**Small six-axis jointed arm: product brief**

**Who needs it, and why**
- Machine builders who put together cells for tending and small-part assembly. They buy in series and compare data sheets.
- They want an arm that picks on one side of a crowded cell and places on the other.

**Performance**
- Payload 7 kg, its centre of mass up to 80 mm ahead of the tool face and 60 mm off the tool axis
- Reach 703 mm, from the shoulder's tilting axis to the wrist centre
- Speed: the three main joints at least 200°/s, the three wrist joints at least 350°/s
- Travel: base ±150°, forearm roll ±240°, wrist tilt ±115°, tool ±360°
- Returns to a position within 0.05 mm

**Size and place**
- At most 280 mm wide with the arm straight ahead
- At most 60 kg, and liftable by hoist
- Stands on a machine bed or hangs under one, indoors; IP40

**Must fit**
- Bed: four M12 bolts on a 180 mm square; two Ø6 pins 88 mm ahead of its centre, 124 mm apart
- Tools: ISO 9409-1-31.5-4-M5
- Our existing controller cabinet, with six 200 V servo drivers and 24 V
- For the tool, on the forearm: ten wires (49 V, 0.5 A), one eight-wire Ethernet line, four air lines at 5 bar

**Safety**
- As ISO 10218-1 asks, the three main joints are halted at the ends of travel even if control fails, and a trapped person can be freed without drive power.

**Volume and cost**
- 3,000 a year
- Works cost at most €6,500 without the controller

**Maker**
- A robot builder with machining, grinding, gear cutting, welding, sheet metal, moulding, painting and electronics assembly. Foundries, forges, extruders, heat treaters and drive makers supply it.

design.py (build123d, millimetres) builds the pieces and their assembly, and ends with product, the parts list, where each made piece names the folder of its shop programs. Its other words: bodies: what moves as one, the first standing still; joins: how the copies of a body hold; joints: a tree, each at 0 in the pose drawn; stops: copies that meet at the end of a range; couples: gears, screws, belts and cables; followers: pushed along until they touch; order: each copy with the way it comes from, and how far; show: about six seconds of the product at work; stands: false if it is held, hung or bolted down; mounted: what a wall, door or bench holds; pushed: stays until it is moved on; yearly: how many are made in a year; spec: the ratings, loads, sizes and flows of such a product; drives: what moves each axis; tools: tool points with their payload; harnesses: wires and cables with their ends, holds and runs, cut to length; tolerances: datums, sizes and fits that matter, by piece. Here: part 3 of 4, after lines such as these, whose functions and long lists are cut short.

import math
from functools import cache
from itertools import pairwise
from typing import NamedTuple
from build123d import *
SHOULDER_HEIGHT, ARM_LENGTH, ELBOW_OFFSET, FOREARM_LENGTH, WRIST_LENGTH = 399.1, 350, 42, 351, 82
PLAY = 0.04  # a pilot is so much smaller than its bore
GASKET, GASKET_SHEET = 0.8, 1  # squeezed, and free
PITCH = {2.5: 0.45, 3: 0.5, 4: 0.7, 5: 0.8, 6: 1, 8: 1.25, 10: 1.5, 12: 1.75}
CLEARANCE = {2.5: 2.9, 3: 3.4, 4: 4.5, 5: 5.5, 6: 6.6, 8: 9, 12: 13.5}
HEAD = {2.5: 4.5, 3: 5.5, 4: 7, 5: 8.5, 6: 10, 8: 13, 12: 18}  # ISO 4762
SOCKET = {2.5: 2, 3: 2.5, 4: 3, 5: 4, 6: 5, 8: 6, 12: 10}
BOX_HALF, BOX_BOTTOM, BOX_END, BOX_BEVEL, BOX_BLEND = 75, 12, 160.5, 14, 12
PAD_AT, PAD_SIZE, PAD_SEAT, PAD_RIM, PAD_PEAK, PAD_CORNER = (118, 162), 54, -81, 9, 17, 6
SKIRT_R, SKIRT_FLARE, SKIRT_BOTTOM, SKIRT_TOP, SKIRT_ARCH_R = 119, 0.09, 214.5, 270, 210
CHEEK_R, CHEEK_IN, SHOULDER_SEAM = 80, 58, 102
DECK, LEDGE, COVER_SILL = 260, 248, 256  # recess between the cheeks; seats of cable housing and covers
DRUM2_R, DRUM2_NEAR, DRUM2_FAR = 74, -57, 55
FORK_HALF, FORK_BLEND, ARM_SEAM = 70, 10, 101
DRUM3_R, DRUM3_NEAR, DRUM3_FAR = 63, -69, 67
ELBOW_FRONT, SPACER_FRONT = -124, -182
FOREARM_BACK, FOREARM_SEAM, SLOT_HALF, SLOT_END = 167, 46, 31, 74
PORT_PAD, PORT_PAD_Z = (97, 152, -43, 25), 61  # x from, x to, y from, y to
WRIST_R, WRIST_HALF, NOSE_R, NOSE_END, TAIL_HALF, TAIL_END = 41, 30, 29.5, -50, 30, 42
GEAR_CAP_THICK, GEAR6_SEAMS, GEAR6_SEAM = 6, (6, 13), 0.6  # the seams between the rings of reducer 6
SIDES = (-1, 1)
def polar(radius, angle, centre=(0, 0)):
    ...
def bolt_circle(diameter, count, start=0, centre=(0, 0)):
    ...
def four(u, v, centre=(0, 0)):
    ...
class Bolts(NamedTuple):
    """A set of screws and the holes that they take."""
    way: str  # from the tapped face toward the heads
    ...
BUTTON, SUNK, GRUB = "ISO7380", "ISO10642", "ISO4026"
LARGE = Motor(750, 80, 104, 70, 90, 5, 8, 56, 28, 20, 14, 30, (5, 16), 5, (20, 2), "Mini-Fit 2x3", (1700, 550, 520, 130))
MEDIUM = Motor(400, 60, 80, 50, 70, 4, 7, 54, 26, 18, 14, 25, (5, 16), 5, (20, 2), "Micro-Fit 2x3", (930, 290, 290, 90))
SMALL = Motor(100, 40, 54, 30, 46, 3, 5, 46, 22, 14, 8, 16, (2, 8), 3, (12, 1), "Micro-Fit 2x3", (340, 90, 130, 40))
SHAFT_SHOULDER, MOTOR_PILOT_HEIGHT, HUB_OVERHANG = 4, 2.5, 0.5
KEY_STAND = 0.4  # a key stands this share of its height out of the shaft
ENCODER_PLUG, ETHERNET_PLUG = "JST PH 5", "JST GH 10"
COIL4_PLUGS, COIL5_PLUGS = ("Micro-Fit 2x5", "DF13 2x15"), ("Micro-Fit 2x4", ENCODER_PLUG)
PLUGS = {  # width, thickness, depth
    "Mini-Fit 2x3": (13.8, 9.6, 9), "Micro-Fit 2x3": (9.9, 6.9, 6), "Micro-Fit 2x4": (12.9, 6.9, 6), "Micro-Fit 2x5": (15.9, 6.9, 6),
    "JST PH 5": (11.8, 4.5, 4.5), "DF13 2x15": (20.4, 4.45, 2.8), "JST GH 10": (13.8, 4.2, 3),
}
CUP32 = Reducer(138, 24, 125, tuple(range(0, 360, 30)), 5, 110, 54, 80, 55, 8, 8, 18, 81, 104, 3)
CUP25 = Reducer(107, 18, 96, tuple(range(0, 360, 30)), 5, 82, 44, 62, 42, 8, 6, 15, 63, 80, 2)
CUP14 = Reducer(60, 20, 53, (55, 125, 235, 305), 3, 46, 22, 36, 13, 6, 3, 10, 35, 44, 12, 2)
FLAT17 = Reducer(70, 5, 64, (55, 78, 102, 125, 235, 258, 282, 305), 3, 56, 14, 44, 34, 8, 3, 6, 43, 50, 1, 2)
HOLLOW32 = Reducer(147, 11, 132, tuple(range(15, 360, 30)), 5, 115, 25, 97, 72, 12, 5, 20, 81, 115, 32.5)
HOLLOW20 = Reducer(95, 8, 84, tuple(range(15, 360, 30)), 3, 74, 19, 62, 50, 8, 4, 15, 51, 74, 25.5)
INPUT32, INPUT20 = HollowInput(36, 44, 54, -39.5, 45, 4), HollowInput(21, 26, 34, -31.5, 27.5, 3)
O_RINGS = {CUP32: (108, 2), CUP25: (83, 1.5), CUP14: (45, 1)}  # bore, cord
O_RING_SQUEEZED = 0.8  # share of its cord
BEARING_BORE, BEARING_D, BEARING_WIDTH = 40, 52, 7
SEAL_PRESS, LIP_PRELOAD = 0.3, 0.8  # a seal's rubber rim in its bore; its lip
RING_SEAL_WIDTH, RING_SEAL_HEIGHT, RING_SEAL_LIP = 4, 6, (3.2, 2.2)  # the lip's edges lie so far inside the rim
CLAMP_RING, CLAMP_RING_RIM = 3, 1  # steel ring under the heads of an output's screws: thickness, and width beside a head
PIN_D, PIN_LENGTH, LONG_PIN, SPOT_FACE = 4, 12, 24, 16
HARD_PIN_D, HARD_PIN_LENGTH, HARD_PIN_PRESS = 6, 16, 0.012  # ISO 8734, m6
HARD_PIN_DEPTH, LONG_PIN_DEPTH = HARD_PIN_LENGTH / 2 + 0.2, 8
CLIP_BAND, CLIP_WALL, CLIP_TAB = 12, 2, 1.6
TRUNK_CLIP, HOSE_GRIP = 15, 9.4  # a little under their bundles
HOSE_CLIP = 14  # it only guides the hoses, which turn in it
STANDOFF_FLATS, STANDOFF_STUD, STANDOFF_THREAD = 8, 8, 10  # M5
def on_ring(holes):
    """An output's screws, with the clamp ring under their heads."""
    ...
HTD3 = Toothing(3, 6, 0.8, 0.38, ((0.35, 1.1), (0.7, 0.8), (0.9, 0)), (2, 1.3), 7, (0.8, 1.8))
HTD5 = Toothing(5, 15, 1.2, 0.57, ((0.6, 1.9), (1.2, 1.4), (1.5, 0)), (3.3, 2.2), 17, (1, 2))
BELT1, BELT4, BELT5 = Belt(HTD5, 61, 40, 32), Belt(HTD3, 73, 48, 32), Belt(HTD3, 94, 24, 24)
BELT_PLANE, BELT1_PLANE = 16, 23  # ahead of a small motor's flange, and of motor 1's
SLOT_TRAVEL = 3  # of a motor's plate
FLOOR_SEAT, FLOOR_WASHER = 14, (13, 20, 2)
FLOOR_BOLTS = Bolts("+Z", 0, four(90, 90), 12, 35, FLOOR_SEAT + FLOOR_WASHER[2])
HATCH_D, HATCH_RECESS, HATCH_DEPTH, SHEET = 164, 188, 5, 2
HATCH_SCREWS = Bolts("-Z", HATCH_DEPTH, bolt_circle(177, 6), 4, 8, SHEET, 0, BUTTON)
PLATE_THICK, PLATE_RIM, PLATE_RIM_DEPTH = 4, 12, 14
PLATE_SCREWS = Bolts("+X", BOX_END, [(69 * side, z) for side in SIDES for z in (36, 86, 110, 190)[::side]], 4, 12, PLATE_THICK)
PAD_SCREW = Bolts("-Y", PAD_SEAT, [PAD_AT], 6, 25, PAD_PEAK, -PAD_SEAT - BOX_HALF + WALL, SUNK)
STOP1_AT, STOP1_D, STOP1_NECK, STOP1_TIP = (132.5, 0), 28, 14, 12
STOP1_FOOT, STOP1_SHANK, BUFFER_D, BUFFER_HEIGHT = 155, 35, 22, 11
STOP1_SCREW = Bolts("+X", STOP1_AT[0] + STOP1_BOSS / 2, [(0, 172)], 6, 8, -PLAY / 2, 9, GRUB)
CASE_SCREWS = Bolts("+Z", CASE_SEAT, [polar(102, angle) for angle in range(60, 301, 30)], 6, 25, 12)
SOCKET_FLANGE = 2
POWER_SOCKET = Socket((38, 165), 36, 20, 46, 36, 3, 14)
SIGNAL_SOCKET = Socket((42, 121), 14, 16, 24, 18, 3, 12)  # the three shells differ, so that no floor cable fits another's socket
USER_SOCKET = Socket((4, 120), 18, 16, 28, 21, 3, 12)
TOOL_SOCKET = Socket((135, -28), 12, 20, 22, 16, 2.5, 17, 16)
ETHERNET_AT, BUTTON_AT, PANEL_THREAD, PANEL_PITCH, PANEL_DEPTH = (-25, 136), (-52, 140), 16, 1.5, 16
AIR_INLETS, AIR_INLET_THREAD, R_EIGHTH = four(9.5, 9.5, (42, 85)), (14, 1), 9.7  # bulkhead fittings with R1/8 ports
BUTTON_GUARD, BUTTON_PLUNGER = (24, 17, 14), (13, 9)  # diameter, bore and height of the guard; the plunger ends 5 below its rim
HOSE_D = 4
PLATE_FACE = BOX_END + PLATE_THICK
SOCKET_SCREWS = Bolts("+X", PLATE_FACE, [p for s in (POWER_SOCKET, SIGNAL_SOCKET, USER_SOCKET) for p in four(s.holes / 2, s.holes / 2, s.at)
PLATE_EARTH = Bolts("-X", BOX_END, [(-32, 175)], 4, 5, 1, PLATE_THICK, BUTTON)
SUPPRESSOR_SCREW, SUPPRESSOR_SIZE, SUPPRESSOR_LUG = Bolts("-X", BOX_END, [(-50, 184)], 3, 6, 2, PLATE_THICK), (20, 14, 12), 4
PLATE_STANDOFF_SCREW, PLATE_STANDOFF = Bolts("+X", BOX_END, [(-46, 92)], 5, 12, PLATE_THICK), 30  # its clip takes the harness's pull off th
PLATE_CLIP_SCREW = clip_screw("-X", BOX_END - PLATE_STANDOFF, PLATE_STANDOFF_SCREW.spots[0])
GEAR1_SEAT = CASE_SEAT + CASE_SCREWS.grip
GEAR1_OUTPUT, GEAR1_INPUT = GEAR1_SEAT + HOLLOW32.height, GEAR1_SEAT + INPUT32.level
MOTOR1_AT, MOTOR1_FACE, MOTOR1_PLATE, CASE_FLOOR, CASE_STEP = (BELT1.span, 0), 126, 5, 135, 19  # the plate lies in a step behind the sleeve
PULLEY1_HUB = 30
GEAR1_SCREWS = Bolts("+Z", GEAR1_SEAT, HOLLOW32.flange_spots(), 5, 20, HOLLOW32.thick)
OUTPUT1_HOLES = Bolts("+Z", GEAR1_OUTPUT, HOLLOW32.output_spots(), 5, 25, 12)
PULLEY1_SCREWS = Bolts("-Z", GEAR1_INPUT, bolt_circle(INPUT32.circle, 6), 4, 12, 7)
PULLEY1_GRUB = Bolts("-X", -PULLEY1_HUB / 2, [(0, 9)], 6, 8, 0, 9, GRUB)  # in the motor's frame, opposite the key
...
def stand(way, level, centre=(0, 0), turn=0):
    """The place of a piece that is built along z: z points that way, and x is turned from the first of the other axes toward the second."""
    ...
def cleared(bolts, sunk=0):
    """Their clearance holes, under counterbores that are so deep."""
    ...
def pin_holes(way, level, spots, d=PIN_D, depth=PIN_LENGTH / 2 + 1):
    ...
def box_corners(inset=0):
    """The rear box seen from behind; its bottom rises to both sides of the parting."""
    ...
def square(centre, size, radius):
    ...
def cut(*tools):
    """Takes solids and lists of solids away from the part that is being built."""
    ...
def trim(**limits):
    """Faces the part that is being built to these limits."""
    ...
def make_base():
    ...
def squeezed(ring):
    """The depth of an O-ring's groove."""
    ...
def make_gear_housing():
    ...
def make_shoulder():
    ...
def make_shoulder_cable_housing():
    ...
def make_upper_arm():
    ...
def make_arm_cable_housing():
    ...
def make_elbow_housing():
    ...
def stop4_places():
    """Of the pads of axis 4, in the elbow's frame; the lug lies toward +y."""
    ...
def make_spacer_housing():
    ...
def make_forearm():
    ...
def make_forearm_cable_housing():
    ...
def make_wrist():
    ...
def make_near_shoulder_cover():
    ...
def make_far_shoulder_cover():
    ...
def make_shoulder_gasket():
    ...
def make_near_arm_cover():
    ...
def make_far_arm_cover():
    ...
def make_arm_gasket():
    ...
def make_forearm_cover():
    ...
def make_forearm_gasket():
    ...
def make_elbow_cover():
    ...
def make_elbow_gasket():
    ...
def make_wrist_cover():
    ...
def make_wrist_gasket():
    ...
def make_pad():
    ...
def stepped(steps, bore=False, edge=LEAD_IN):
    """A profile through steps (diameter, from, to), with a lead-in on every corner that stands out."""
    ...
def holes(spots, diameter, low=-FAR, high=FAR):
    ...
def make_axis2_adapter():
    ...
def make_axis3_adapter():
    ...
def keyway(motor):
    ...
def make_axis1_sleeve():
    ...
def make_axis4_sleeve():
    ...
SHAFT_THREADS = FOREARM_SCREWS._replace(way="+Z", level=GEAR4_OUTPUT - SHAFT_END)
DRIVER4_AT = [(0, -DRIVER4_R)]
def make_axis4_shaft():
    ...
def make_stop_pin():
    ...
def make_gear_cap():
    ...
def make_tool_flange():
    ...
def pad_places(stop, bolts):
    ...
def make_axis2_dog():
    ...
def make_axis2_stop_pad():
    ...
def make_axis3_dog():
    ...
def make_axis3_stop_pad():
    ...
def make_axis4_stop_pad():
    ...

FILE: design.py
# ================================================================ sheet pieces and the board, each lying on z = 0
def sheet(arcs, thick, *openings):
    with BuildPart() as plate:
        extrude(Face(outline(arcs, Vector)), thick, dir=(0, 0, 1))
        cut(*openings)
    return plate.part


def screw_holes(bolts):
    return holes(bolts.spots, CLEARANCE[bolts.d])


def slots(bolts, angle):
    """The motor slides along these to tighten its belt."""
    return [slab("Z", [(*polar(side * SLOT_TRAVEL / 2, angle, at), CLEARANCE[bolts.d] / 2) for side in SIDES], -1, FAR) for at in bolts.spots]


def make_bottom_cover():
    with BuildPart() as plate:
        with BuildSketch():
            Circle(HATCH_RECESS / 2 - 0.5)
        extrude(amount=SHEET)
        cut(screw_holes(HATCH_SCREWS))
    return plate.part


def make_connector_plate():
    sockets = [rod("Z", socket.shell + 1, -1, FAR, socket.at) for socket in (POWER_SOCKET, SIGNAL_SOCKET, USER_SOCKET)]
    threads = holes(SOCKET_SCREWS.spots, SOCKET_SCREWS.d), holes([ETHERNET_AT, BUTTON_AT], PANEL_THREAD), holes(AIR_INLETS, AIR_INLET_THREAD[0])
    from_behind = [holes(bolts.spots, bolts.d) for bolts in (PLATE_EARTH, SUPPRESSOR_SCREW)]
    return sheet(arcs_at(box_corners(0.5)), PLATE_THICK, screw_holes(PLATE_SCREWS), screw_holes(PLATE_STANDOFF_SCREW), sockets, *from_behind, *threads)


def make_top_cover():
    return sheet(arcs_round(oblong(*TOP_COVER, TOP_COVER_CORNER)), SHEET, screw_holes(TOP_COVER_SCREWS))


def make_axis1_motor_plate():
    corners = [(*at, bolts.d + 3) for bolts in (MOTOR1_SCREWS, PLATE1_SCREWS) for at in bolts.spots]
    edge = sorted(corners, key=lambda corner: math.atan2(corner[1], corner[0] - MOTOR1_AT[0]))
    return sheet(arcs_round(edge), MOTOR1_PLATE, holes([MOTOR1_AT], LARGE.pilot + 0.3), holes(MOTOR1_SCREWS.spots, MOTOR1_SCREWS.d), slots(PLATE1_SCREWS, 0))


def motor_plate(circles, centre, motor_bolts, plate_bolts, angle):
    return sheet(arcs_round(circles), MOTOR_PLATE, holes([centre], SMALL.pilot + 0.3), holes(motor_bolts.spots, motor_bolts.d), slots(plate_bolts, angle))


def make_axis4_motor_plate():
    upper_far, upper_near, lower_near, lower_far = ((*at, 4) for at in MOTOR4_SCREWS.spots)
    near, far = ((*at, 7) for at in PLATE4_SCREWS.spots)
    return motor_plate([upper_far, upper_near, near, lower_near, lower_far, far], MOTOR4_AT, MOTOR4_SCREWS, PLATE4_SCREWS, 90)


def make_axis5_motor_plate():
    upper_rear, _, lower_front, _ = ((*at, 4) for at in MOTOR5_SCREWS.spots)
    upper, lower = ((*at, 6.5) for at in PLATE5_SCREWS.spots)
    return motor_plate([upper_rear, upper, lower_front, lower], MOTOR5_AT, MOTOR5_SCREWS, PLATE5_SCREWS, -BELT5_FALL)


def clamp_ring(gear):
    """It spreads the load of the screw heads over the casting."""
    width = HEAD[gear.output_screw] + 2 * CLAMP_RING_RIM
    with BuildPart() as ring:
        with BuildSketch():
            Circle((gear.output_circle + width) / 2)
            Circle((gear.output_circle - width) / 2, mode=Mode.SUBTRACT)
            with Locations(gear.output_spots()):
                Circle(CLEARANCE[gear.output_screw] / 2, mode=Mode.SUBTRACT)
        extrude(amount=CLAMP_RING)
    return ring.part


def make_axis1_clamp_ring():
    return clamp_ring(HOLLOW32)


def make_axis2_clamp_ring():
    return clamp_ring(CUP32)


def make_axis3_clamp_ring():
    return clamp_ring(CUP25)


def make_axis4_stop_ring():
    width, reach = STOP_RING_TOOTH
    with BuildPart() as ring:
        with BuildSketch() as flat:
            Circle(STOP_RING_D / 2)
            Rectangle(width, reach, align=(Align.CENTER, Align.MIN))
            fillet(flat.vertices().filter_by(lambda corner: corner.Y > width), 1)
            Circle(STOP_RING_BORE / 2, mode=Mode.SUBTRACT)
        extrude(amount=STOP_RING_THICK)
    return ring.part


def make_encoder_board():
    with BuildPart() as board:
        with BuildSketch():
            Rectangle(*BOARD_SIZE)
            with Locations(four(*BOARD_HOLES)):
                Circle(1.6, mode=Mode.SUBTRACT)
        extrude(amount=BOARD_THICK)
    return board.part


# ================================================================ bought parts, modelled simply
def tube(outer, bore, low, high):
    return revolved("Z", [(bore / 2, low), (outer / 2, low), (outer / 2, high), (bore / 2, high)])


def hexagon(across_flats, low, high):
    return prism("Z", bolt_circle(across_flats / math.cos(math.pi / 6), 6), low, high)


def joined(solids, *cuts):
    with BuildPart() as part:
        add(solids)
        cut(*cuts)
    return part.part


@cache
def screw(standard, d, length):
    r = d / 2
    head = {
        "ISO4762": [(r, 0), (HEAD[d] / 2, 0), (HEAD[d] / 2, 0.9 * d), (HEAD[d] / 2 - 0.1 * d, d)],
        BUTTON: [(r, 0), (0.95 * d, 0), (0.95 * d, 0.1 * d), (0.75 * d, 0.38 * d), (0.45 * d, 0.55 * d)],
        SUNK: [(r, -0.62 * d), (1.12 * d, 0)],
        GRUB: [(r, 0)],
    }[standard]
    top, key = head[-1][1], SOCKET[d] * {"ISO4762": 1, GRUB: 0.6}.get(standard, 0.8)
    return joined(turned("Z", [(0.78 * r, -length), (r, 0.11 * d - length), *head]), hexagon(key, top - 0.45 * d, top))


def dowel_pin(length):
    return joined(turned("Z", stepped([(PIN_D, 0, length)], edge=0.4)))


def make_hardened_pin():
    return joined(turned("Z", stepped([(HARD_PIN_D + HARD_PIN_PRESS, 0, HARD_PIN_LENGTH)])))


def standoff_threads(length, stud):
    ends = [("+Z", length)] if stud else [("+Z", length), ("-Z", 0)]
    return [Bolts(way, level, [(0, 0)], 5, 0, through=min(STANDOFF_THREAD, length - 2)) for way, level in ends]


def standoff(length, stud=True):
    """It stands on z = 0, with a stud or a second thread below."""
    return joined([hexagon(STANDOFF_FLATS, 0, length), rod("Z", 5, -STANDOFF_STUD * stud, 1)], *map(threads_in, standoff_threads(length, stud)))


def header(plug, place, floor=1.5):
    """A keyed socket's body and the pocket in it; the place is the middle of its mouth, and the pins run along x."""
    width, thick, depth = PLUGS[plug]
    body = block((-width / 2 - 1, width / 2 + 1), (-thick / 2 - 1, thick / 2 + 1), (-depth - floor, 0))
    return place * body, place * block((-width / 2 - 0.1, width / 2 + 0.1), (-thick / 2 - 0.1, thick / 2 + 0.1), (-depth, 0))


def socket_offset(motor):
    return 0.4 * motor.frame - 1.5


def motor_sockets(motor):
    """The places of the power socket, which is sunk in the brake's back, and of the encoder's, which stands on it."""
    back, offset = -motor.stator - motor.brake - 1.5, socket_offset(motor)
    return [stand("-Z", back, (0, offset)), stand("-Z", back - PLUGS[ENCODER_PLUG][2], (0, -offset))]


@cache
def motor_stator(motor):
    with BuildPart() as case:
        with BuildSketch():
            Rectangle(motor.frame, motor.frame)
            Circle(motor.corners / 2, mode=Mode.INTERSECT)
        extrude(amount=-motor.stator)
        add(rod("Z", motor.pilot - PLAY / 2, 0, MOTOR_PILOT_HEIGHT))
        reliefs = [[(*polar(radius, angle), HEAD[motor.screw] / 2 + 0.6) for radius in (motor.circle / 2, motor.corners)] for angle in range(45, 360, 90)]
        cut([slab("Z", relief, -motor.flange, -motor.stator) for relief in reliefs], holes(bolt_circle(motor.circle, 4, 45), CLEARANCE[motor.screw]))
        cut(rod("Z", motor.shaft + 4.06, -motor.stator, MOTOR_PILOT_HEIGHT), rod("Z", motor.frame / 2 + 1, 5 - motor.stator, -motor.flange))
    return case.part


def key_shape(motor):
    """The parallel key in its place on the shaft."""
    width, length = motor.key
    middle, top = SHAFT_SHOULDER + 1.5 + length / 2, motor.shaft / 2 + KEY_STAND * width
    return slab("X", [(0, middle + side * (length - width) / 2, width / 2) for side in SIDES], top - width, top)


def end_screw(motor):
    return Bolts("+Z", motor.shaft_length, [(0, 0)], motor.end_screw, 2 * motor.end_screw + 2, HUB_OVERHANG + motor.washer[1])


def threads_in(bolts):
    """A bought unit's tapped holes."""
    return [rod(bolts.way, bolts.d, bolts.level, bolts.at(-bolts.thread), at) for at in bolts.spots]


@cache
def motor_rotor(motor):
    """Shaft, magnets, brake disc and code disc."""
    brake, back = -motor.stator, -motor.stator - motor.brake
    with BuildPart() as rotor:
        add(turned("Z", stepped([(motor.shaft + 4, back + 2, SHAFT_SHOULDER), (motor.shaft, SHAFT_SHOULDER, motor.shaft_length)])))
        add([rod("Z", motor.frame / 2, brake + 5.1, -motor.flange - 0.1), rod("Z", 0.7 * motor.frame, brake - 5, brake - 1)])
        add([rod("Z", 5, back - 6, back + 2), rod("Z", 0.35 * motor.frame, back - 7, back - 6)])
        cut(key_shape(motor), threads_in(end_screw(motor)))
    return rotor.part


@cache
def motor_brake(motor):
    front, back = -motor.stator, -motor.stator - motor.brake
    body, pocket = header(motor.plug, motor_sockets(motor)[0])
    return joined([tube(motor.frame - 4, motor.shaft + 5, back, front), body], pocket, rod("Z", 0.7 * motor.frame + 1, front - 5.5, front))


@cache
def motor_encoder(motor):
    front, flat = -motor.stator - motor.brake, socket_offset(motor) - 3
    body, pocket = header(ENCODER_PLUG, motor_sockets(motor)[1])
    with BuildPart() as cap:
        add(turned("Z", [(0.35 * motor.frame, front), (0.35 * motor.frame, front - motor.encoder, 2)]))
        trim(y=(-flat, socket_offset(motor) - PLUGS[motor.plug][1] / 2 - 1.4))
        add(body)
        cut(pocket, rod("Z", 0.35 * motor.frame + 1, front - 8, front), block(y=(-FAR, 1 - flat), z=(-FAR, front - PLUGS[ENCODER_PLUG][2] - 1.5)))
    return cap.part


@cache
def parallel_key(motor):
    return joined(key_shape(motor))


@cache
def end_washer(motor):
    return joined(tube(motor.washer[0], motor.end_screw + 0.3, 0, motor.washer[1]))


def washer_place(motor):
    return Pos(0, 0, motor.shaft_length + HUB_OVERHANG)


def output_threads(gear):
    return Bolts("+Z", gear.height, gear.output_spots(), gear.output_screw, 0, through=min(gear.output_thick - 0.5, 2.5 * gear.output_screw))


def roller_race(gear, play):
    """The output disc with the crossed rollers' track round it."""
    r, low, rib = gear.output / 2 - PLAY / 4 + play, gear.height - gear.output_thick - 4 * play, (gear.output_thick - gear.proud) / 3
    middle = gear.height - (gear.output_thick + gear.proud) / 2
    return turned("Z", [(r, low), (r, middle - rib), (r + rib, middle), (r, middle + rib), (r, gear.height - 0.3), (r - 0.3, gear.height)])


def reducer_housing(gear, hollow=None, dog=None, seams=()):
    """Circular spline and the bearing's outer ring."""
    with BuildPart() as housing:
        add([rod("Z", gear.flange - PLAY / 2, 0, gear.thick), rod("Z", gear.body, 0, gear.height - gear.proud), rod("Z", gear.spigot - PLAY / 2, 0.2 - gear.depth, 0)])
        cut(roller_race(gear, 0.05), holes(gear.flange_spots(), CLEARANCE[gear.screw]))
        cut(rod("Z", gear.teeth + 0.4, 7 - gear.depth if hollow else -gear.depth, gear.height - gear.output_thick))
        if hollow:
            cut(rod("Z", hollow.shaft + 0.1, -gear.depth, 0))
        if gear in O_RINGS:
            bore, cord = O_RINGS[gear]
            cut(tube(bore + 2.4 * cord, bore - 0.4 * cord, 0, O_RING_SQUEEZED * cord))
        if dog:
            cut(pin_holes("+Z", gear.thick, dog.pins(dog.middle), HARD_PIN_D, HARD_PIN_DEPTH))
            cut(threads_in(gear.retaining_screws()), pin_holes("-Z", 0, gear.flange_pin(), depth=LONG_PIN_DEPTH))
        cut(*(tube(gear.flange, gear.flange - 2 * GEAR6_SEAM, z, z + GEAR6_SEAM) for z in seams))
    return housing.part


def reducer_output(gear, bore=0, cup_in=1.5, pins=()):
    """The output disc and the flexspline's cup; the fine teeth are drawn smooth."""
    floor, cup_from = gear.height - gear.output_thick, cup_in - gear.depth
    with BuildPart() as output:
        add([roller_race(gear, 0), tube(gear.teeth, gear.teeth - 1.6, cup_from, floor - 0.4), rod("Z", gear.teeth - 1.2, floor - 1, floor)])
        cut(threads_in(output_threads(gear)), *pin_holes("+Z", gear.height, pins))
        if bore:
            cut(rod("Z", bore + 0.1, cup_from, gear.height))
        elif gear is not CUP14:  # room for the screw in the motor's shaft
            cut(rod("Z", gear.output / 4, floor - 1, floor + 3))
        if gear is CUP14:  # centres the tool flange
            add(rod("Z", PIN_D - PLAY / 2, gear.height, gear.height + PIN_D))
    return output.part


def wave_generator(gear, motor, gap):
    """In the motor's frame; gap is the adapter's thickness."""
    top, low = motor.shaft_length + HUB_OVERHANG, gap + 2 - gear.depth
    with BuildPart() as cam:
        add([rod("Z", motor.shaft + 10, SHAFT_SHOULDER, top), rod("Z", gear.teeth - 2, low, low + gear.teeth / 6)])
        cut(rod("Z", motor.shaft, 0, top), keyway(motor))
    return cam.part


def input_threads(hollow):
    return Bolts("-Z", hollow.level, bolt_circle(hollow.circle, 6), hollow.screw, 0, through=5.5)


def hollow_input(gear, hollow):
    """The hollow shaft with the wave generator on it."""
    cam = 9 - gear.depth
    shapes = [rod("Z", hollow.shaft, hollow.level, gear.height - 1), rod("Z", hollow.end - PLAY / 2, hollow.level, -gear.depth), rod("Z", gear.teeth - 2, cam, cam + gear.teeth / 6)]
    return joined(shapes, rod("Z", hollow.bore, hollow.level, gear.height), threads_in(input_threads(hollow)))


def make_axis5_input():
    """Its shaft end is that of a small motor, and so is its frame."""
    cam = MOTOR5_FACE - GEAR5_SEAT + 1
    shapes = [rod("Z", FLAT17.teeth - 2, cam, cam + 5), rod("Z", SMALL.shaft + 4, cam, SHAFT_SHOULDER), rod("Z", SMALL.shaft, 0, SMALL.shaft_length)]
    return joined(shapes, key_shape(SMALL), threads_in(end_screw(SMALL)))


def pulley_rim(toothing, teeth, middle, flanged=False):
    """The toothed ring. Only one pulley of a pair has flanges, so that the belt slides on to the other, whose teeth are wider, from the side."""
    r, (groove, depth), (flange, rise) = toothing.radius(teeth) - toothing.land, toothing.groove, toothing.flange
    with BuildPart() as rim:
        with BuildSketch(Plane.XY.offset(middle)):
            Circle(r)
            with PolarLocations(r, teeth):
                SlotOverall(2 * depth, groove, mode=Mode.SUBTRACT)
        extrude(amount=toothing.pulley_width / 2, both=True)
        if flanged:
            add([rod("Z", 2 * (r + rise), middle + side * toothing.face / 2, middle + side * (toothing.face / 2 + flange)) for side in SIDES])
    return rim.part


@cache
def keyed_pulley(teeth, flanged=True):
    """In the motor's frame."""
    top = SMALL.shaft_length + HUB_OVERHANG
    return joined([pulley_rim(HTD3, teeth, BELT_PLANE, flanged), rod("Z", 2 * SMALL.shaft, SHAFT_SHOULDER, top)], rod("Z", SMALL.shaft, 0, FAR), keyway(SMALL), rod("Z", SMALL.washer[0] + 1, top, FAR))


def make_motor1_pulley():
    """In the motor's frame."""
    shapes = [pulley_rim(HTD5, BELT1.driving, BELT1_PLANE), rod("Z", PULLEY1_HUB, SHAFT_SHOULDER, BELT1_PLANE)]
    return joined(shapes, rod("Z", LARGE.shaft, 0, FAR), keyway(LARGE), threads_in(PULLEY1_GRUB))


def make_input1_pulley():
    """The reducer's input end is z = 0; the web lies between two recesses."""
    recesses = [rod("Z", INPUT32.end, 0, FAR), rod("Z", INPUT32.end, -PULLEY1_SCREWS.grip, -FAR)]
    return joined(pulley_rim(HTD5, BELT1.driven, MOTOR1_FACE + BELT1_PLANE - GEAR1_INPUT, True), holes([(0, 0)], INPUT32.bore), recesses, screw_holes(PULLEY1_SCREWS))


def make_hollow_pulley():
    """The reducer's input end is z = 0."""
    hub = rod("Z", INPUT20.end + 6, -3, PULLEY4_SCREWS.grip)
    recesses = [rod("Z", INPUT20.end, -3, 0), rod("Z", INPUT20.end + 1, PULLEY4_SCREWS.grip, FAR)]
    return joined([pulley_rim(HTD3, BELT4.driven, MOTOR4_FACE - BELT_PLANE - GEAR4_INPUT), hub], holes([(0, 0)], INPUT20.bore), recesses, holes(bolt_circle(INPUT20.circle, 6), CLEARANCE[3]))


def timing_belt(size):
    """Round a pulley at the origin and one on +x; its middle is z = 0."""
    toothing = size.toothing
    pulleys = [(0, 0, toothing.radius(size.driven)), (size.span, 0, toothing.radius(size.driving))]
    pitch_line = outline(arcs_round(pulleys), Vector)
    tooth = [*((-along, depth) for along, depth in reversed(toothing.tooth)), *toothing.tooth]
    shares = [((k + 0.5 + along / toothing.pitch) / size.teeth, depth) for k in range(size.teeth) for along, depth in tooth]
    inside = [pitch_line @ share + Vector(0, 0, 1).cross(pitch_line % share) * (toothing.land + depth) for share, depth in shares]
    with BuildPart() as belt:
        extrude(Face(outline(arcs_round(pulleys, -toothing.back), Vector), [Wire.make_polygon(inside)]), toothing.width / 2, dir=(0, 0, 1), both=True)
    return belt.part


@cache
def bearing_ring(outer):
    """The inner ring carries the balls."""
    pitch, middle = (BEARING_BORE + BEARING_D) / 2, BEARING_WIDTH / 2
    balls = Pos(0, 0, middle) * Solid.make_torus(pitch / 2, 1.55 if outer else 1.5)
    return joined(tube(BEARING_D, pitch + 1.8, 0, BEARING_WIDTH), balls) if outer else joined([tube(pitch - 1.8, BEARING_BORE, 0, BEARING_WIDTH), balls])


def ring_seal(radius):
    """It sits in the cable housing; its lip presses on the drum's end, z = 0."""
    inner, rim = radius - RING_SEAL_WIDTH, radius + SEAL_PRESS / 2
    return joined(revolved("Z", [*((radius - edge, -LIP_PRELOAD) for edge in RING_SEAL_LIP), (radius - 1.5, 2.5), (rim, 3), (rim, RING_SEAL_HEIGHT), (inner, RING_SEAL_HEIGHT), (inner, 3)]))


def o_ring(size):
    bore, cord = size
    with BuildPart() as ring:
        Torus((bore + cord) / 2, cord / 2)
    return ring.part


def in_groove(size):
    """The O-ring, squeezed against z = 0."""
    return Pos(0, 0, squeezed(size) / 2) * o_ring(size)


def make_stop_buffer():
    return joined(tube(BUFFER_D, STOP1_TIP, 0, BUFFER_HEIGHT))


def clip_centre(size):
    return Vector(size / 2 + CLIP_WALL + 7, 0, size / 2 + CLIP_WALL)


@cache
def p_clip(size):
    """The screw is at the origin, and the cable runs along y."""
    centre, half = clip_centre(size), CLIP_BAND / 2
    loop, room = (rod("Y", d, -half, half, (centre.X, centre.Z)) for d in (size + 2 * CLIP_WALL, size))
    return joined([loop, block((0, centre.X), (-half, half), (0, CLIP_TAB)), rod("Z", CLIP_BAND, 0, CLIP_TAB)], room, holes([(0, 0)], 5.3))


@cache
def panel_socket(socket):
    """The panel's face is z = 0."""
    neck = socket.height - 4
    shapes = [slab("Z", square((0, 0), socket.flange, 3), 0, SOCKET_FLANGE), turned("Z", stepped([(socket.shell, -socket.back, neck), (socket.shell + 1.5, neck, socket.height)]))]
    if socket.collar:
        shapes.append(turned("Z", stepped([(socket.collar, 0, 3 * SOCKET_FLANGE)])))
    return joined(shapes, tube(socket.shell - 2, socket.shell - 4, 6, socket.height), holes(four(socket.holes / 2, socket.holes / 2), CLEARANCE[socket.screw]))


@cache
def make_ethernet_socket():
    """M12 in an M16 body, with its cap on."""
    cap, height = ETHERNET_CAP
    return joined(turned("Z", stepped([(PANEL_THREAD, -PANEL_DEPTH, 0), (cap, 0, height)], edge=0.8)), header(ETHERNET_PLUG, stand("-Z", -PANEL_DEPTH))[1])


def make_push_button():
    (guard, bore, height), (plunger, top) = BUTTON_GUARD, BUTTON_PLUNGER
    return joined(turned("Z", stepped([(PANEL_THREAD, -PANEL_DEPTH, 0), (guard, 0, height)], edge=0.8)), rod("Z", bore, top, height), tube(bore, plunger, top - 2, top))


def make_suppressor():
    """A potted varistor; the screw of its lug is at the origin."""
    length, width, height = SUPPRESSOR_SIZE
    body = slab("Z", oblong(SUPPRESSOR_LUG, SUPPRESSOR_LUG + length, -width / 2, width / 2, 2), 0, height)
    return joined([body, slab("Z", [(x, 0, SUPPRESSOR_LUG) for x in (0, length / 2)], 0, SUPPRESSOR_SCREW.grip)], holes([(0, 0)], CLEARANCE[SUPPRESSOR_SCREW.d]))


@cache
def air_fitting(thread, port, head):
    """A bulkhead fitting that is screwed in from outside, by a hex key in its bore: its threaded port looks to +z, and the hose is pushed in from -z."""
    shapes = [rod("Z", thread, -PANEL_DEPTH, 0), rod("Z", thread + 2, 0, head)]
    return joined(shapes, hexagon(3, -PANEL_DEPTH, head), rod("Z", port, head - 6, head), rod("Z", HOSE_D + 0.1, -PANEL_DEPTH, 10 - PANEL_DEPTH))


def coil4_sockets():
    """In the unit's frame, where z points forward from the spacer's wall: two on the case's back, two on the rotor's front."""
    (radius, angle), (rotor_x, rotor_y) = COIL4_SOCKETS, COIL4_OUTLETS
    outlet = SPACER_WALL[1] + FOREARM_LENGTH - FOREARM_ROOM[3][0]
    return [stand("-Z", -6, polar(radius, side * angle - 90), side * angle) for side in SIDES], [stand("+Z", outlet, (side * rotor_x, -rotor_y)) for side in SIDES]

def make_coil4_case():
    bodies, pockets = zip(*(header(plug, place, 7.5 - PLUGS[plug][2]) for plug, place in zip(COIL4_PLUGS, coil4_sockets()[0])))
    bolts = COIL4_SCREWS._replace(way="+Z", level=0, spots=[(y, ELBOW_OFFSET - z) for y, z in COIL4_SCREWS.spots])
    rooms = rod("Z", COIL4_ROTOR + 0.2, 2, COIL4_THICK - 1.5), rod("Z", COIL4_ROTOR - 2, 2, COIL4_THICK)
    return joined([tube(COIL4_D, BEARING_BORE + 2, 0, COIL4_THICK), *bodies], *rooms, list(pockets), cleared(bolts, COIL4_THICK))


def make_coil4_rotor():
    """The hub with the coiled printed cable; its socket block keys it to the forearm."""
    places = coil4_sockets()[1]
    y0, y1, z0, z1 = COIL4_OUTLET_WINDOW
    stem = block((-12, 12), (-z1 + 1, -z0 - 1), (COIL4_THICK - 2, COIL4_THICK + 1))
    key = slab("Z", oblong(y0, y1, -z1, -z0, COIL4_KEY_CORNER), *((z, COIL4_KEY_PLAY) for z in (COIL4_THICK + 1, places[0].position.Z)))
    return joined([tube(COIL4_ROTOR, BEARING_BORE + 0.2, 2.1, COIL4_THICK - 1.6), stem, key], [header(plug, place)[1] for plug, place in zip(COIL4_PLUGS, places)])


def coil5_sockets():
    """In the unit's frame, where z points outward from the pocket's floor."""
    return [stand("+X", COIL5_TAB[0], (side * COIL5_SOCKETS, COIL5_THICK / 2)) for side in SIDES]


def make_coil5_case():
    reach, half = COIL5_TAB
    bolts = COIL5_SCREWS._replace(way="+Z", level=0)
    pockets = [header(plug, place)[1] for plug, place in zip(COIL5_PLUGS, coil5_sockets())]
    rooms = rod("Z", COIL5_D - 4, 1.5, COIL5_THICK - 1.5), rod("Z", TRUNNION_BORE + 0.4, 0, 2)
    return joined([rod("Z", COIL5_D, 0, COIL5_THICK), block((0, reach), (-half, half), (0, COIL5_THICK))], *rooms, pockets, cleared(bolts, COIL5_THICK))


def coil5_outlets():
    return [stand("-Z", z, (x, 0), 90) for x, z in ((-4.5, 1), (4.5, -5))]


def make_coil5_rotor():
    """Its hub is keyed into the wrist's trunnion, and holds the sockets for motor 6."""
    bodies, pockets = zip(*(header(plug, place) for plug, place in zip(COIL5_PLUGS, coil5_outlets())))
    hub = [rod("Z", TRUNNION_BORE - 2, 0, 1.6), tube(TRUNNION_BORE - 0.2, TRUNNION_BORE - 4, -9, 1.6), rod("Z", HUB_KEY[0] - 0.2, -HUB_KEY[1], -1, HUB_KEY_AT)]
    return joined([rod("Z", COIL5_D - 4.2, 1.6, COIL5_THICK - 1.6), *hub, *bodies], list(pockets))


def make_hose_grommet():
    """Its bore in the forearm squeezes it on to the hoses, and its collar takes their pull."""
    wall = FOREARM_SCREWS.grip
    return joined([tube(SHAFT_BORE + 1, HOSE_GRIP, 0, wall), tube(SHAFT_BORE + 3, HOSE_GRIP, wall, wall + 1.5)])


def make_hole_plug():
    """Its bead snaps behind the wall."""
    r, wall = ACCESS_D / 2, FOREARM_ROOM[0][0] - SLOT_END
    with BuildPart() as plug:
        add(turned("Z", [(r + 1.5, -1.5), (r + 1.5, 0), (r - 0.1, 0), (r - 0.1, wall), (r + 0.4, wall), (r - 0.5, wall + 2)]))
        cut(rod("Z", ACCESS_D - 3, 0, wall + 2))
    return plug.part


def make_battery_pack():
    length, width, height = BATTERY_SIZE
    ears = [(side * BATTERY_EARS / 2, 0) for side in SIDES]
    return joined([slab("X", oblong(-width / 2, width / 2, 0, height, 5), -length / 2, length / 2), slab("Z", [(*at, 4) for at in ears], 0, BATTERY_SCREWS.grip)], holes(ears, CLEARANCE[3]))


# ================================================================ where the units stand
GEAR1 = BASE * stand("+Z", GEAR1_SEAT)
MOTOR1 = BASE * stand("+Z", MOTOR1_FACE, MOTOR1_AT)
MOTOR2, GEAR2 = ARM * stand("-Y", MOTOR2_FACE, turn=90), ARM * stand("-Y", GEAR2_SEAT)
MOTOR3, GEAR3 = ELBOW * stand("-Y", MOTOR3_FACE, turn=90), ELBOW * stand("-Y", GEAR3_SEAT)
GEAR2_FLANGE, GEAR3_FLANGE = (frame * stand("+Z", dog.gear.thick, turn=dog.middle) for frame, dog in ((GEAR2, DOG2), (GEAR3, DOG3)))
MOTOR4, GEAR4 = ELBOW * stand("-X", MOTOR4_FACE, MOTOR4_AT, 90), ELBOW * stand("-X", ELBOW_FRONT, AXIS4)
MOTOR5, GEAR5, INPUT5 = WRIST * stand("-Y", MOTOR5_FACE, MOTOR5_AT), WRIST * stand("-Y", GEAR5_SEAT), WRIST * stand("-Y", MOTOR5_FACE)
MOTOR6, GEAR6 = WRIST * stand("-X", MOTOR6_FACE), WRIST * stand("-X", NOSE_END)
COIL4, COIL5 = ELBOW * stand("-X", SPACER_WALL[1], AXIS4), WRIST * stand("+Y", DUCT5_FLOOR)
BEARING5 = WRIST * stand("-Y", TRUNNION_END)
LARGE_MOTORS, SMALL_MOTORS = (MOTOR1, MOTOR2), (MOTOR4, MOTOR5, MOTOR6)
LARGE_SHAFTS, SMALL_SHAFTS = (MOTOR1, MOTOR2, MOTOR3), (MOTOR4, MOTOR5, MOTOR6, INPUT5)
CLIP_SEATS = {  # frame, screw, and the way from the screw to the bundle
    "clip 1": (BASE, CLIP1_SCREW, 180), "clip 2": (BASE, CLIP2_SCREW, 190), "clip 3": (ARM, CLIP3_SCREW, 197), "base clip": (BASE, BASE_CLIP_SCREW, -90),
    "drum 2 clip": (ARM, DRUM2_CLIP_SCREW, STANDOFF2_AT + 180), "drum 3 clip": (ELBOW, DRUM3_CLIP_SCREW, STANDOFF3_AT + 180), "plate clip": (BASE, PLATE_CLIP_SCREW, -45),
    "clip 4": (ELBOW, CLIP4_SCREW, 90),
}
*CLIPS, HOSE_GUIDE = (frame * stand(bolts.way, bolts.level, bolts.spots[0], turn) for frame, bolts, turn in CLIP_SEATS.values())
SUPPRESSOR = BASE * stand("-X", BOX_END, SUPPRESSOR_SCREW.spots[0], -90)
SHAFT4 = ELBOW * stand("-X", GEAR4_OUTPUT, AXIS4)
PIN_SETS = (
    (BASE, "+Y", CHEEK_IN, DUCT2_PINS), (ARM, "+Y", FORK_HALF, DUCT3_PINS), (ELBOW, "-X", ELBOW_FRONT, SPACER_PINS), (WRIST, "+Y", SLOT_HALF, DUCT5_PINS),
    (BASE, "+Z", GEAR1_OUTPUT, HOLLOW32.output_pin()), (BASE, "+Y", GEAR2_OUTPUT, CUP32.output_pin(AXIS2)), (ARM, "+Y", GEAR3_OUTPUT, CUP25.output_pin(AXIS3)),
    (SHAFT4, "+Z", SHAFT_THREADS.level, FOREARM_PIN), (GEAR6, "+Z", CUP14.height, FLANGE_DOWELS),
)
LONG_PIN_SETS = (GEAR2, "+Z", -ADAPTER2_THICK / 2, CUP32.flange_pin()), (GEAR3, "+Z", -ADAPTER3_THICK / 2, CUP25.flange_pin())
HARD_PIN_SETS = (GEAR2_FLANGE, "+Z", 0, DOG2.pins()), (GEAR3_FLANGE, "+Z", 0, DOG3.pins()), (SHAFT4, "+Z", SHAFT_FLANGE_THICK, DRIVER4_AT)
AIR_IN = [BASE * stand("+X", PLATE_FACE, at) for at in AIR_INLETS]
AIR_OUT = [WRIST * stand("+Z", PORT_PAD_Z, at) for at in AIR_OUTLETS]
ETHERNET = BASE * stand("+X", PLATE_FACE, ETHERNET_AT), WRIST * stand("+Z", PORT_PAD_Z, TOOL_ETHERNET_AT)
POWER_IN, SIGNAL_IN, USER_IN = (BASE * stand("+X", PLATE_FACE, socket.at) for socket in (POWER_SOCKET, SIGNAL_SOCKET, USER_SOCKET))
USER_OUT, RELEASE = WRIST * stand("+Z", PORT_PAD_Z, TOOL_SOCKET.at), BASE * stand("+X", PLATE_FACE, BUTTON_AT)

# Every set of screws: the body that carries it, the frame that it is given in, and the set.
FASTENERS = {
    "floor": ("base", BASE, FLOOR_BOLTS),
    "bottom cover": ("base", BASE, HATCH_SCREWS),
    "connector plate": ("base", BASE, PLATE_SCREWS),
    "sockets": ("base", BASE, SOCKET_SCREWS),
    "pad": ("base", BASE, PAD_SCREW),
    "gear housing": ("base", BASE, CASE_SCREWS),
    "gear 1": ("base", BASE, GEAR1_SCREWS),
    "motor 1": ("base", BASE, MOTOR1_SCREWS),
    "motor plate 1": ("base", BASE, PLATE1_SCREWS),
    "stop pin": ("base", BASE, STOP1_SCREW),
    "suppressor": ("base", BASE, SUPPRESSOR_SCREW),
    "plate standoff": ("base", BASE, PLATE_STANDOFF_SCREW),
    "plate clip": ("base", BASE, PLATE_CLIP_SCREW),
    "sleeve": ("base", BASE, SLEEVE_SCREWS),
    "base clip": ("base", BASE, BASE_CLIP_SCREW),
    "earth": ("base", BASE, EARTH_SCREW),
    "plate earth": ("base", BASE, PLATE_EARTH),
    "shoulder earth": ("shoulder", BASE, SHOULDER_EARTH),
    "motor pulley 1": ("rotor 1", MOTOR1, PULLEY1_GRUB),
    "pulley 1": ("input 1", BASE, PULLEY1_SCREWS),
    "output 1": ("shoulder", BASE, on_ring(OUTPUT1_HOLES)),
    "output 2": ("shoulder", BASE, on_ring(OUTPUT2_HOLES)),
    "stops 2": ("shoulder", BASE, STOP2_SCREWS),
    "shoulder cable housing, inner": ("shoulder", BASE * DUCT2_ROWS[0], DUCT2_SCREWS),
    "shoulder cable housing, outer": ("shoulder", BASE * DUCT2_ROWS[1], DUCT2_SCREWS),
    "clip 1": ("shoulder", BASE, CLIP1_SCREW),
    "clip 2": ("shoulder", BASE, CLIP2_SCREW),
    "top cover": ("shoulder", BASE, TOP_COVER_SCREWS),
    "near shoulder cover": ("shoulder", BASE, SHOULDER_COVER_SCREWS[0]),
    "far shoulder cover": ("shoulder", BASE, SHOULDER_COVER_SCREWS[1]),
    "gear 2": ("upper arm", ARM, GEAR2_SCREWS),
    "dog 2": ("upper arm", ARM, DOG2_SCREWS),
    "motor 2": ("upper arm", ARM, MOTOR2_SCREWS),
    "adapter 2": ("upper arm", GEAR2, CUP32.retaining_screws()),
    "drum 2 clip": ("upper arm", ARM, DRUM2_CLIP_SCREW),
    "arm earth": ("upper arm", ARM, ARM_EARTH),
    "shaft end 2": ("rotor 2", MOTOR2, end_screw(LARGE)),
    "output 3": ("upper arm", ARM, on_ring(OUTPUT3_HOLES)),
    "stops 3": ("upper arm", ARM, STOP3_SCREWS),
    "arm cable housing": ("upper arm", ARM, DUCT3_SCREWS),
    "clip 3": ("upper arm", ARM, CLIP3_SCREW),
    "board": ("upper arm", ARM, BOARD_SCREWS),
    "battery": ("upper arm", ARM, BATTERY_SCREWS),
    "near arm cover": ("upper arm", ARM, ARM_COVER_SCREWS[0]),
    "far arm cover": ("upper arm", ARM, ARM_COVER_SCREWS[1]),
    "gear 3": ("elbow", ELBOW, GEAR3_SCREWS),
    "dog 3": ("elbow", ELBOW, DOG3_SCREWS),
    "motor 3": ("elbow", ELBOW, MOTOR3_SCREWS),
    "adapter 3": ("elbow", GEAR3, CUP25.retaining_screws()),
    "drum 3 clip": ("elbow", ELBOW, DRUM3_CLIP_SCREW),
    "elbow earth": ("elbow", ELBOW, ELBOW_EARTH),
    "shaft end 3": ("rotor 3", MOTOR3, end_screw(MEDIUM)),
    "gear 4": ("elbow", ELBOW, GEAR4_SCREWS),
    "motor 4": ("elbow", ELBOW, MOTOR4_SCREWS),
    "motor plate 4": ("elbow", ELBOW, PLATE4_SCREWS),
    "clip 4": ("elbow", ELBOW, CLIP4_SCREW),
    "spacer housing": ("elbow", ELBOW, SPACER_SCREWS),
    "coil 4": ("elbow", ELBOW, COIL4_SCREWS),
    "stops 4": ("elbow", ELBOW, STOP4_SCREWS),
    "elbow cover": ("elbow", ELBOW * LID, LID_SCREWS),
    "shaft end 4": ("rotor 4", MOTOR4, end_screw(SMALL)),
    "pulley 4": ("input 4", ELBOW, PULLEY4_SCREWS),
    "output 4": ("forearm", ELBOW, OUTPUT4_SCREWS),
    "forearm": ("forearm", WRIST, FOREARM_SCREWS),
    "output 5": ("forearm", WRIST, OUTPUT5_SCREWS),
    "motor 5": ("forearm", WRIST, MOTOR5_SCREWS),
    "motor plate 5": ("forearm", WRIST, PLATE5_SCREWS),
    "forearm cable housing": ("forearm", WRIST, DUCT5_SCREWS),
    "coil 5": ("forearm", WRIST, COIL5_SCREWS),
    "forearm earth": ("forearm", WRIST, FOREARM_EARTH),
    "tool socket": ("forearm", WRIST, TOOL_SOCKET_SCREWS),
    "near forearm cover": ("forearm", WRIST, FOREARM_COVER_SCREWS[0]),
    "far forearm cover": ("forearm", WRIST, FOREARM_COVER_SCREWS[1]),
    "shaft end 5": ("rotor 5", MOTOR5, end_screw(SMALL)),
    "input end 5": ("input 5", INPUT5, end_screw(SMALL)),
    "gear 5": ("wrist", WRIST, GEAR5_SCREWS),
    "motor 6": ("wrist", WRIST, MOTOR6_SCREWS),
    "gear 6": ("wrist", WRIST, GEAR6_SCREWS),
    "wrist earth": ("wrist", WRIST, WRIST_EARTH),
    "wrist cover": ("wrist", WRIST, TAIL_SCREWS),
    "shaft end 6": ("rotor 6", MOTOR6, end_screw(SMALL)),
    "tool flange": ("flange", WRIST, FLANGE_SCREWS),
}


def screw_name(bolts):
    kind = {"ISO4762": "Cap screw", BUTTON: "Button screw", SUNK: "Countersunk screw", GRUB: "Set screw"}[bolts.standard]
    return f"{kind} M{bolts.d}x{bolts.length}"


def screws(name):
    """All copies of that screw, in the order of the list above."""
    return [frame * stand(b.way, b.at(b.grip), at) * screw(b.standard, b.d, b.length) for _, frame, b in FASTENERS.values() if screw_name(b) == name for at in b.spots]


def placed(piece, places, shift=Location()):
    return [place * shift * piece for place in places]


def pinned(pin, length, sets):
    return placed(pin, [frame * stand(way, level, at) for frame, way, level, spots in sets for at in spots], Pos(0, 0, -length / 2))


if __name__ == "__main__":
    across = Rot(180, 0, 0)
    assembly = Compound(children=[
        BASE * make_base(),  # Base-1
        BASE * stand("-Z", HATCH_DEPTH) * make_bottom_cover(),  # Bottom cover-1
        BASE * stand("+X", BOX_END) * make_connector_plate(),  # Connector plate-1
        BASE * stand("-Y", PAD_SEAT, PAD_AT) * make_pad(),  # Pad-1
        BASE * make_gear_housing(),  # Gear housing-1
        BASE * stand("+Z", MOTOR1_FACE) * make_axis1_sleeve(),  # Axis 1 sleeve-1
        BASE * stand("+Z", MOTOR1_FACE) * make_axis1_motor_plate(),  # Axis 1 motor plate-1
        BASE * make_shoulder(),  # Shoulder-1
        BASE * make_shoulder_cable_housing(),  # Shoulder cable housing-1
        BASE * stand("+Z", DECK) * make_top_cover(),  # Shoulder top cover-1
        BASE * make_near_shoulder_cover(),  # Near shoulder cover-1
        BASE * make_far_shoulder_cover(),  # Far shoulder cover-1
        *placed(make_shoulder_gasket(), [BASE, BASE * Pos(0, 2 * SHOULDER_SEAM + GASKET, 0)]),  # Shoulder gasket
        ARM * make_upper_arm(),  # Upper arm-1
        GEAR2 * Pos(0, 0, -ADAPTER2_THICK) * make_axis2_adapter(),  # Axis 2 adapter-1
        ARM * make_arm_cable_housing(),  # Arm cable housing-1
        ARM * make_near_arm_cover(),  # Near arm cover-1
        ARM * make_far_arm_cover(),  # Far arm cover-1
        *placed(make_arm_gasket(), [ARM, ARM * Pos(0, 2 * ARM_SEAM + GASKET, 0)]),  # Arm gasket
        ARM * stand("-Y", BOARD_LEVEL, BOARD_AT) * make_encoder_board(),  # Encoder board-1
        ELBOW * make_elbow_housing(),  # Elbow housing-1
        GEAR3 * Pos(0, 0, -ADAPTER3_THICK) * make_axis3_adapter(),  # Axis 3 adapter-1
        ELBOW * LID * make_elbow_cover(),  # Elbow cover-1
        ELBOW * LID * make_elbow_gasket(),  # Elbow gasket-1
        ELBOW * stand("+X", PLATE4_SCREWS.level) * make_axis4_motor_plate(),  # Axis 4 motor plate-1
        ELBOW * make_spacer_housing(),  # Spacer housing-1
        SHAFT4 * make_axis4_shaft(),  # Axis 4 shaft-1
        SHAFT4 * Pos(0, 0, (SHAFT_FLANGE_THICK + GEAR4_OUTPUT - SPACER_COLLAR - STOP_RING_THICK) / 2) * make_axis4_stop_ring(),  # Axis 4 stop ring-1
        ELBOW * stand("+X", GEAR4_OUTPUT - SLEEVE4_FLANGE[1], AXIS4) * make_axis4_sleeve(),  # Axis 4 sleeve-1
        WRIST * make_forearm(),  # Forearm-1
        WRIST * make_forearm_cable_housing(),  # Forearm cable housing-1
        *placed(make_forearm_cover(), [WRIST, WRIST * across]),  # Forearm cover
        *placed(make_forearm_gasket(), [WRIST, WRIST * across]),  # Forearm gasket
        INPUT5 * make_axis5_motor_plate(),  # Axis 5 motor plate-1
        WRIST * make_wrist(),  # Wrist-1
        WRIST * make_wrist_cover(),  # Wrist cover-1
        WRIST * make_wrist_gasket(),  # Wrist gasket-1
        GEAR6 * Pos(0, 0, CUP14.thick) * make_gear_cap(),  # Gear cap-1
        GEAR6 * Pos(0, 0, CUP14.height) * make_tool_flange(),  # Tool flange-1
        GEAR2_FLANGE * make_axis2_dog(),  # Axis 2 dog-1
        *placed(make_axis2_stop_pad(), [BASE * place for place in pad_places(STOP2, STOP2_SCREWS)]),  # Axis 2 stop pad
        GEAR3_FLANGE * make_axis3_dog(),  # Axis 3 dog-1
        *placed(make_axis3_stop_pad(), [ARM * place for place in pad_places(STOP3, STOP3_SCREWS)]),  # Axis 3 stop pad
        *placed(make_axis4_stop_pad(), [ELBOW * place for place in stop4_places()]),  # Axis 4 stop pad
        BASE * stand("+Z", STOP1_FOOT, STOP1_AT) * make_stop_pin(),  # Stop pin-1
        BASE * stand("+Z", OUTPUT1_HOLES.at(OUTPUT1_HOLES.grip)) * make_axis1_clamp_ring(),  # Axis 1 clamp ring-1
        BASE * stand("-Y", -SHOULDER_SEAM, AXIS2) * make_axis2_clamp_ring(),  # Axis 2 clamp ring-1
        ARM * stand("-Y", -ARM_SEAM, AXIS3) * make_axis3_clamp_ring(),  # Axis 3 clamp ring-1
        *placed(motor_stator(LARGE), LARGE_MOTORS),  # Stator 750 W
        *placed(motor_rotor(LARGE), LARGE_SHAFTS[:2]),  # Rotor 750 W
        *placed(motor_brake(LARGE), LARGE_MOTORS),  # Brake 750 W
        *placed(motor_encoder(LARGE), LARGE_MOTORS),  # Encoder 750 W
        MOTOR3 * motor_stator(MEDIUM),  # Stator 400 W-1
        MOTOR3 * motor_rotor(MEDIUM),  # Rotor 400 W-1
        MOTOR3 * motor_brake(MEDIUM),  # Brake 400 W-1
        MOTOR3 * motor_encoder(MEDIUM),  # Encoder 400 W-1
        *placed(motor_stator(SMALL), SMALL_MOTORS),  # Stator 100 W
        *placed(motor_rotor(SMALL), SMALL_MOTORS),  # Rotor 100 W
        *placed(motor_brake(SMALL), SMALL_MOTORS),  # Brake 100 W
        *placed(motor_encoder(SMALL), SMALL_MOTORS),  # Encoder 100 W
        *placed(parallel_key(LARGE), LARGE_SHAFTS),  # Large key
        *placed(parallel_key(SMALL), SMALL_SHAFTS),  # Small key
        *placed(end_washer(LARGE), [MOTOR2 * washer_place(LARGE), MOTOR3 * washer_place(MEDIUM)]),  # Large end washer
        *placed(end_washer(SMALL), SMALL_SHAFTS, washer_place(SMALL)),  # Small end washer
        GEAR1 * reducer_housing(HOLLOW32, INPUT32),  # Axis 1 circular spline-1
        GEAR1 * reducer_output(HOLLOW32, INPUT32.shaft, 8, HOLLOW32.output_pin()),  # Axis 1 flexspline-1
        GEAR1 * hollow_input(HOLLOW32, INPUT32),  # Axis 1 wave generator-1
        GEAR2 * reducer_housing(CUP32, dog=DOG2),  # Axis 2 circular spline-1
        BASE * stand("-Y", GEAR2_SEAT, AXIS2) * reducer_output(CUP32, pins=CUP32.output_pin()),  # Axis 2 flexspline-1
        MOTOR2 * wave_generator(CUP32, LARGE, ADAPTER2_THICK),  # Axis 2 wave generator-1
        GEAR3 * reducer_housing(CUP25, dog=DOG3),  # Axis 3 circular spline-1
        ARM * stand("-Y", GEAR3_SEAT, AXIS3) * reducer_output(CUP25, pins=CUP25.output_pin()),  # Axis 3 flexspline-1
        MOTOR3 * wave_generator(CUP25, MEDIUM, ADAPTER3_THICK),  # Axis 3 wave generator-1
        GEAR4 * reducer_housing(HOLLOW20, INPUT20),  # Axis 4 circular spline-1

        GEAR4 * reducer_output(HOLLOW20, INPUT20.shaft, 8),  # Axis 4 flexspline-1
        GEAR4 * hollow_input(HOLLOW20, INPUT20),  # Axis 4 wave generator-1
        GEAR5 * reducer_housing(FLAT17),  # Axis 5 circular spline-1
        GEAR5 * reducer_output(FLAT17, SMALL.shaft + 4),  # Axis 5 flexspline-1
        INPUT5 * make_axis5_input(),  # Axis 5 wave generator-1
        GEAR6 * reducer_housing(CUP14, seams=GEAR6_SEAMS),  # Axis 6 circular spline-1
        GEAR6 * reducer_output(CUP14, pins=FLANGE_DOWELS),  # Axis 6 flexspline-1
        MOTOR6 * wave_generator(CUP14, SMALL, MOTOR6_FACE - NOSE_END),  # Axis 6 wave generator-1
        GEAR2 * in_groove(O_RINGS[CUP32]),  # Axis 2 O-ring-1
        GEAR3 * in_groove(O_RINGS[CUP25]),  # Axis 3 O-ring-1
        GEAR6 * in_groove(O_RINGS[CUP14]),  # Axis 6 O-ring-1
        BASE * stand("+Z", GEAR1_INPUT) * make_input1_pulley(),  # Wide pulley 40-1
        MOTOR1 * make_motor1_pulley(),  # Wide pulley 32-1
        ELBOW * stand("+X", GEAR4_INPUT, AXIS4) * make_hollow_pulley(),  # Pulley 48-1
        MOTOR4 * keyed_pulley(BELT4.driving),  # Pulley 32-1
        MOTOR5 * keyed_pulley(BELT5.driving),  # Pulley 24-1
        INPUT5 * keyed_pulley(BELT5.driven, flanged=False),  # Plain pulley 24-1
        BASE * stand("+Z", MOTOR1_FACE + BELT1_PLANE) * timing_belt(BELT1),  # Axis 1 belt-1
        ELBOW * stand("-X", MOTOR4_FACE - BELT_PLANE, AXIS4, 90) * timing_belt(BELT4),  # Axis 4 belt-1
        WRIST * stand("-Y", MOTOR5_FACE - BELT_PLANE, turn=-BELT5_FALL) * timing_belt(BELT5),  # Axis 5 belt-1
        BEARING5 * bearing_ring(True),  # Support bearing outer ring-1
        BEARING5 * bearing_ring(False),  # Support bearing inner ring-1
        BASE * stand("+Y", DRUM2_FAR, AXIS2) * ring_seal(DRUM2_R),  # Axis 2 seal-1
        ARM * stand("+Y", DRUM3_FAR, AXIS3) * ring_seal(DRUM3_R),  # Axis 3 seal-1
        BASE * stand("+Z", SKIRT_BOTTOM, STOP1_AT) * make_stop_buffer(),  # Stop buffer-1
        *pinned(dowel_pin(PIN_LENGTH), PIN_LENGTH, PIN_SETS),  # Dowel pin
        *pinned(dowel_pin(LONG_PIN), LONG_PIN, LONG_PIN_SETS),  # Long dowel pin
        *pinned(make_hardened_pin(), HARD_PIN_LENGTH, HARD_PIN_SETS),  # Hardened pin
        COIL4 * make_coil4_case(),  # Axis 4 cable coil case-1
        COIL4 * make_coil4_rotor(),  # Axis 4 cable coil hub-1
        COIL5 * make_coil5_case(),  # Axis 5 cable coil case-1
        COIL5 * make_coil5_rotor(),  # Axis 5 cable coil hub-1
        ARM * stand("-Y", BATTERY_SCREWS.level, BATTERY_AT) * make_battery_pack(),  # Battery pack-1
        *placed(p_clip(TRUNK_CLIP), CLIPS),  # Harness clip
        HOSE_GUIDE * p_clip(HOSE_CLIP),  # Hose clip-1
        ARM * stand("+Y", LEDGE2, STANDOFF2_STUD.spots[0]) * standoff(STANDOFF2),  # Long standoff-1
        ELBOW * stand("+Y", LEDGE3, STANDOFF3_STUD.spots[0]) * standoff(STANDOFF3),  # Short standoff-1
        BASE * stand("-X", BOX_END, PLATE_STANDOFF_SCREW.spots[0]) * standoff(PLATE_STANDOFF, stud=False),  # Plate standoff-1
        ELBOW * stand("-X", SHAFT_END, AXIS4) * make_hose_grommet(),  # Hose grommet-1
        WRIST * stand("+X", SLOT_END) * make_hole_plug(),  # Hole plug-1
        POWER_IN * panel_socket(POWER_SOCKET),  # Power socket-1
        SIGNAL_IN * panel_socket(SIGNAL_SOCKET),  # Signal socket-1
        USER_IN * panel_socket(USER_SOCKET),  # User socket-1
        USER_OUT * panel_socket(TOOL_SOCKET),  # Tool socket-1
        *placed(make_ethernet_socket(), ETHERNET),  # Ethernet socket
        RELEASE * make_push_button(),  # Brake release button-1
        SUPPRESSOR * make_suppressor(),  # Brake suppressor-1
        *placed(air_fitting(AIR_INLET_THREAD[0], R_EIGHTH, 9), AIR_IN),  # Air inlet
        *placed(air_fitting(AIR_OUTLET_THREAD[0], 5, 1), AIR_OUT),  # Air outlet
        *placed(joined(tube(FLOOR_WASHER[1], FLOOR_WASHER[0], 0, FLOOR_WASHER[2])), [BASE * stand("+Z", FLOOR_SEAT, at) for at in FLOOR_BOLTS.spots]),  # Floor washer
        *screws("Countersunk screw M6x25"),  # Countersunk screw M6x25
        *screws("Cap screw M2.5x8"),  # Cap screw M2.5x8
        *screws("Cap screw M3x6"),  # Cap screw M3x6
        *screws("Cap screw M3x8"),  # Cap screw M3x8
        *screws("Cap screw M3x10"),  # Cap screw M3x10
        *screws("Cap screw M3x12"),  # Cap screw M3x12
        *screws("Cap screw M3x14"),  # Cap screw M3x14
        *screws("Cap screw M3x16"),  # Cap screw M3x16
        *screws("Cap screw M3x20"),  # Cap screw M3x20
        *screws("Cap screw M3x30"),  # Cap screw M3x30
        *screws("Cap screw M4x10"),  # Cap screw M4x10
        *screws("Cap screw M4x12"),  # Cap screw M4x12
        *screws("Cap screw M4x14"),  # Cap screw M4x14
        *screws("Cap screw M4x16"),  # Cap screw M4x16
        *screws("Cap screw M4x20"),  # Cap screw M4x20
        *screws("Cap screw M5x8"),  # Cap screw M5x8
        *screws("Cap screw M5x12"),  # Cap screw M5x12
        *screws("Cap screw M5x14"),  # Cap screw M5x14
        *screws("Cap screw M5x20"),  # Cap screw M5x20
        *screws("Cap screw M5x25"),  # Cap screw M5x25
        *screws("Cap screw M5x40"),  # Cap screw M5x40
        *screws("Cap screw M5x45"),  # Cap screw M5x45
        *screws("Cap screw M5x55"),  # Cap screw M5x55
        *screws("Cap screw M5x65"),  # Cap screw M5x65
        *screws("Cap screw M6x16"),  # Cap screw M6x16
        *screws("Cap screw M6x25"),  # Cap screw M6x25
        *screws("Cap screw M8x25"),  # Cap screw M8x25
        *screws("Cap screw M12x35"),  # Cap screw M12x35
        *screws("Button screw M3x8"),  # Button screw M3x8
        *screws("Button screw M4x5"),  # Button screw M4x5
        *screws("Button screw M4x8"),  # Button screw M4x8
        *screws("Set screw M6x8"),  # Set screw M6x8
    ])


# ================================================================ the product
def point(frame, x=0, y=0, z=0):
    return [round(v, 3) for v in (frame * Pos(x, y, z)).position]


def toward(frame, way):
    return [round(v, 6) for v in (frame * Pos(WAY[way] if isinstance(way, str) else Vector(way).normalized())).position - frame.position]


def copies(name, count):
    return [f"{name}-{k + 1}" for k in range(count)]


def fasteners(role):
    """The names of the copies in that set of screws."""
    sets = [bolts for _, _, bolts in FASTENERS.values()]
    index = list(FASTENERS).index(role)
    name = screw_name(sets[index])
    before = sum(len(bolts.spots) for bolts in sets[:index] if screw_name(bolts) == name)
    return copies(name, before + len(sets[index].spots))[before:]


def made(folder, material, finish):
    return {"folder": folder, "material": material, "finish": finish}


def bought(name, material, finish, grams, *threads):
    return {"bought": name, "material": material, "finish": finish, "grams": grams, "threads": list(threads)}


def female(bolts):
    return [{"male": False, "d": bolts.d, "pitch": PITCH[bolts.d], "from": list(spot(bolts.way, bolts.level, *at)), "to": list(spot(bolts.way, bolts.at(-bolts.thread), *at))} for at in bolts.spots]


def male(d, pitch, length=PANEL_DEPTH):
    return {"male": True, "d": d, "pitch": pitch, "from": [0, 0, 0], "to": [0, 0, -length]}


def motor_pieces(motor):
    name = f"AC servo motor {motor.watts} W, 200 V, {motor.watts / 314:.2f} N m, 6000 rpm, {motor.frame} mm frame, with oil seal, 24 V spring brake and addressable RS-485 absolute encoder"
    stator, rotor, brake, encoder = motor.grams
    return {
        f"Stator {motor.watts} W": bought(name, "steel", "black paint", stator),
        f"Rotor {motor.watts} W": bought(name, "steel", "bright steel", rotor, *female(end_screw(motor))),
        f"Brake {motor.watts} W": bought(name, "steel", "grey steel", brake),
        f"Encoder {motor.watts} W": bought(name, "PBT-GF30", "dark red plastic", encoder),
    }
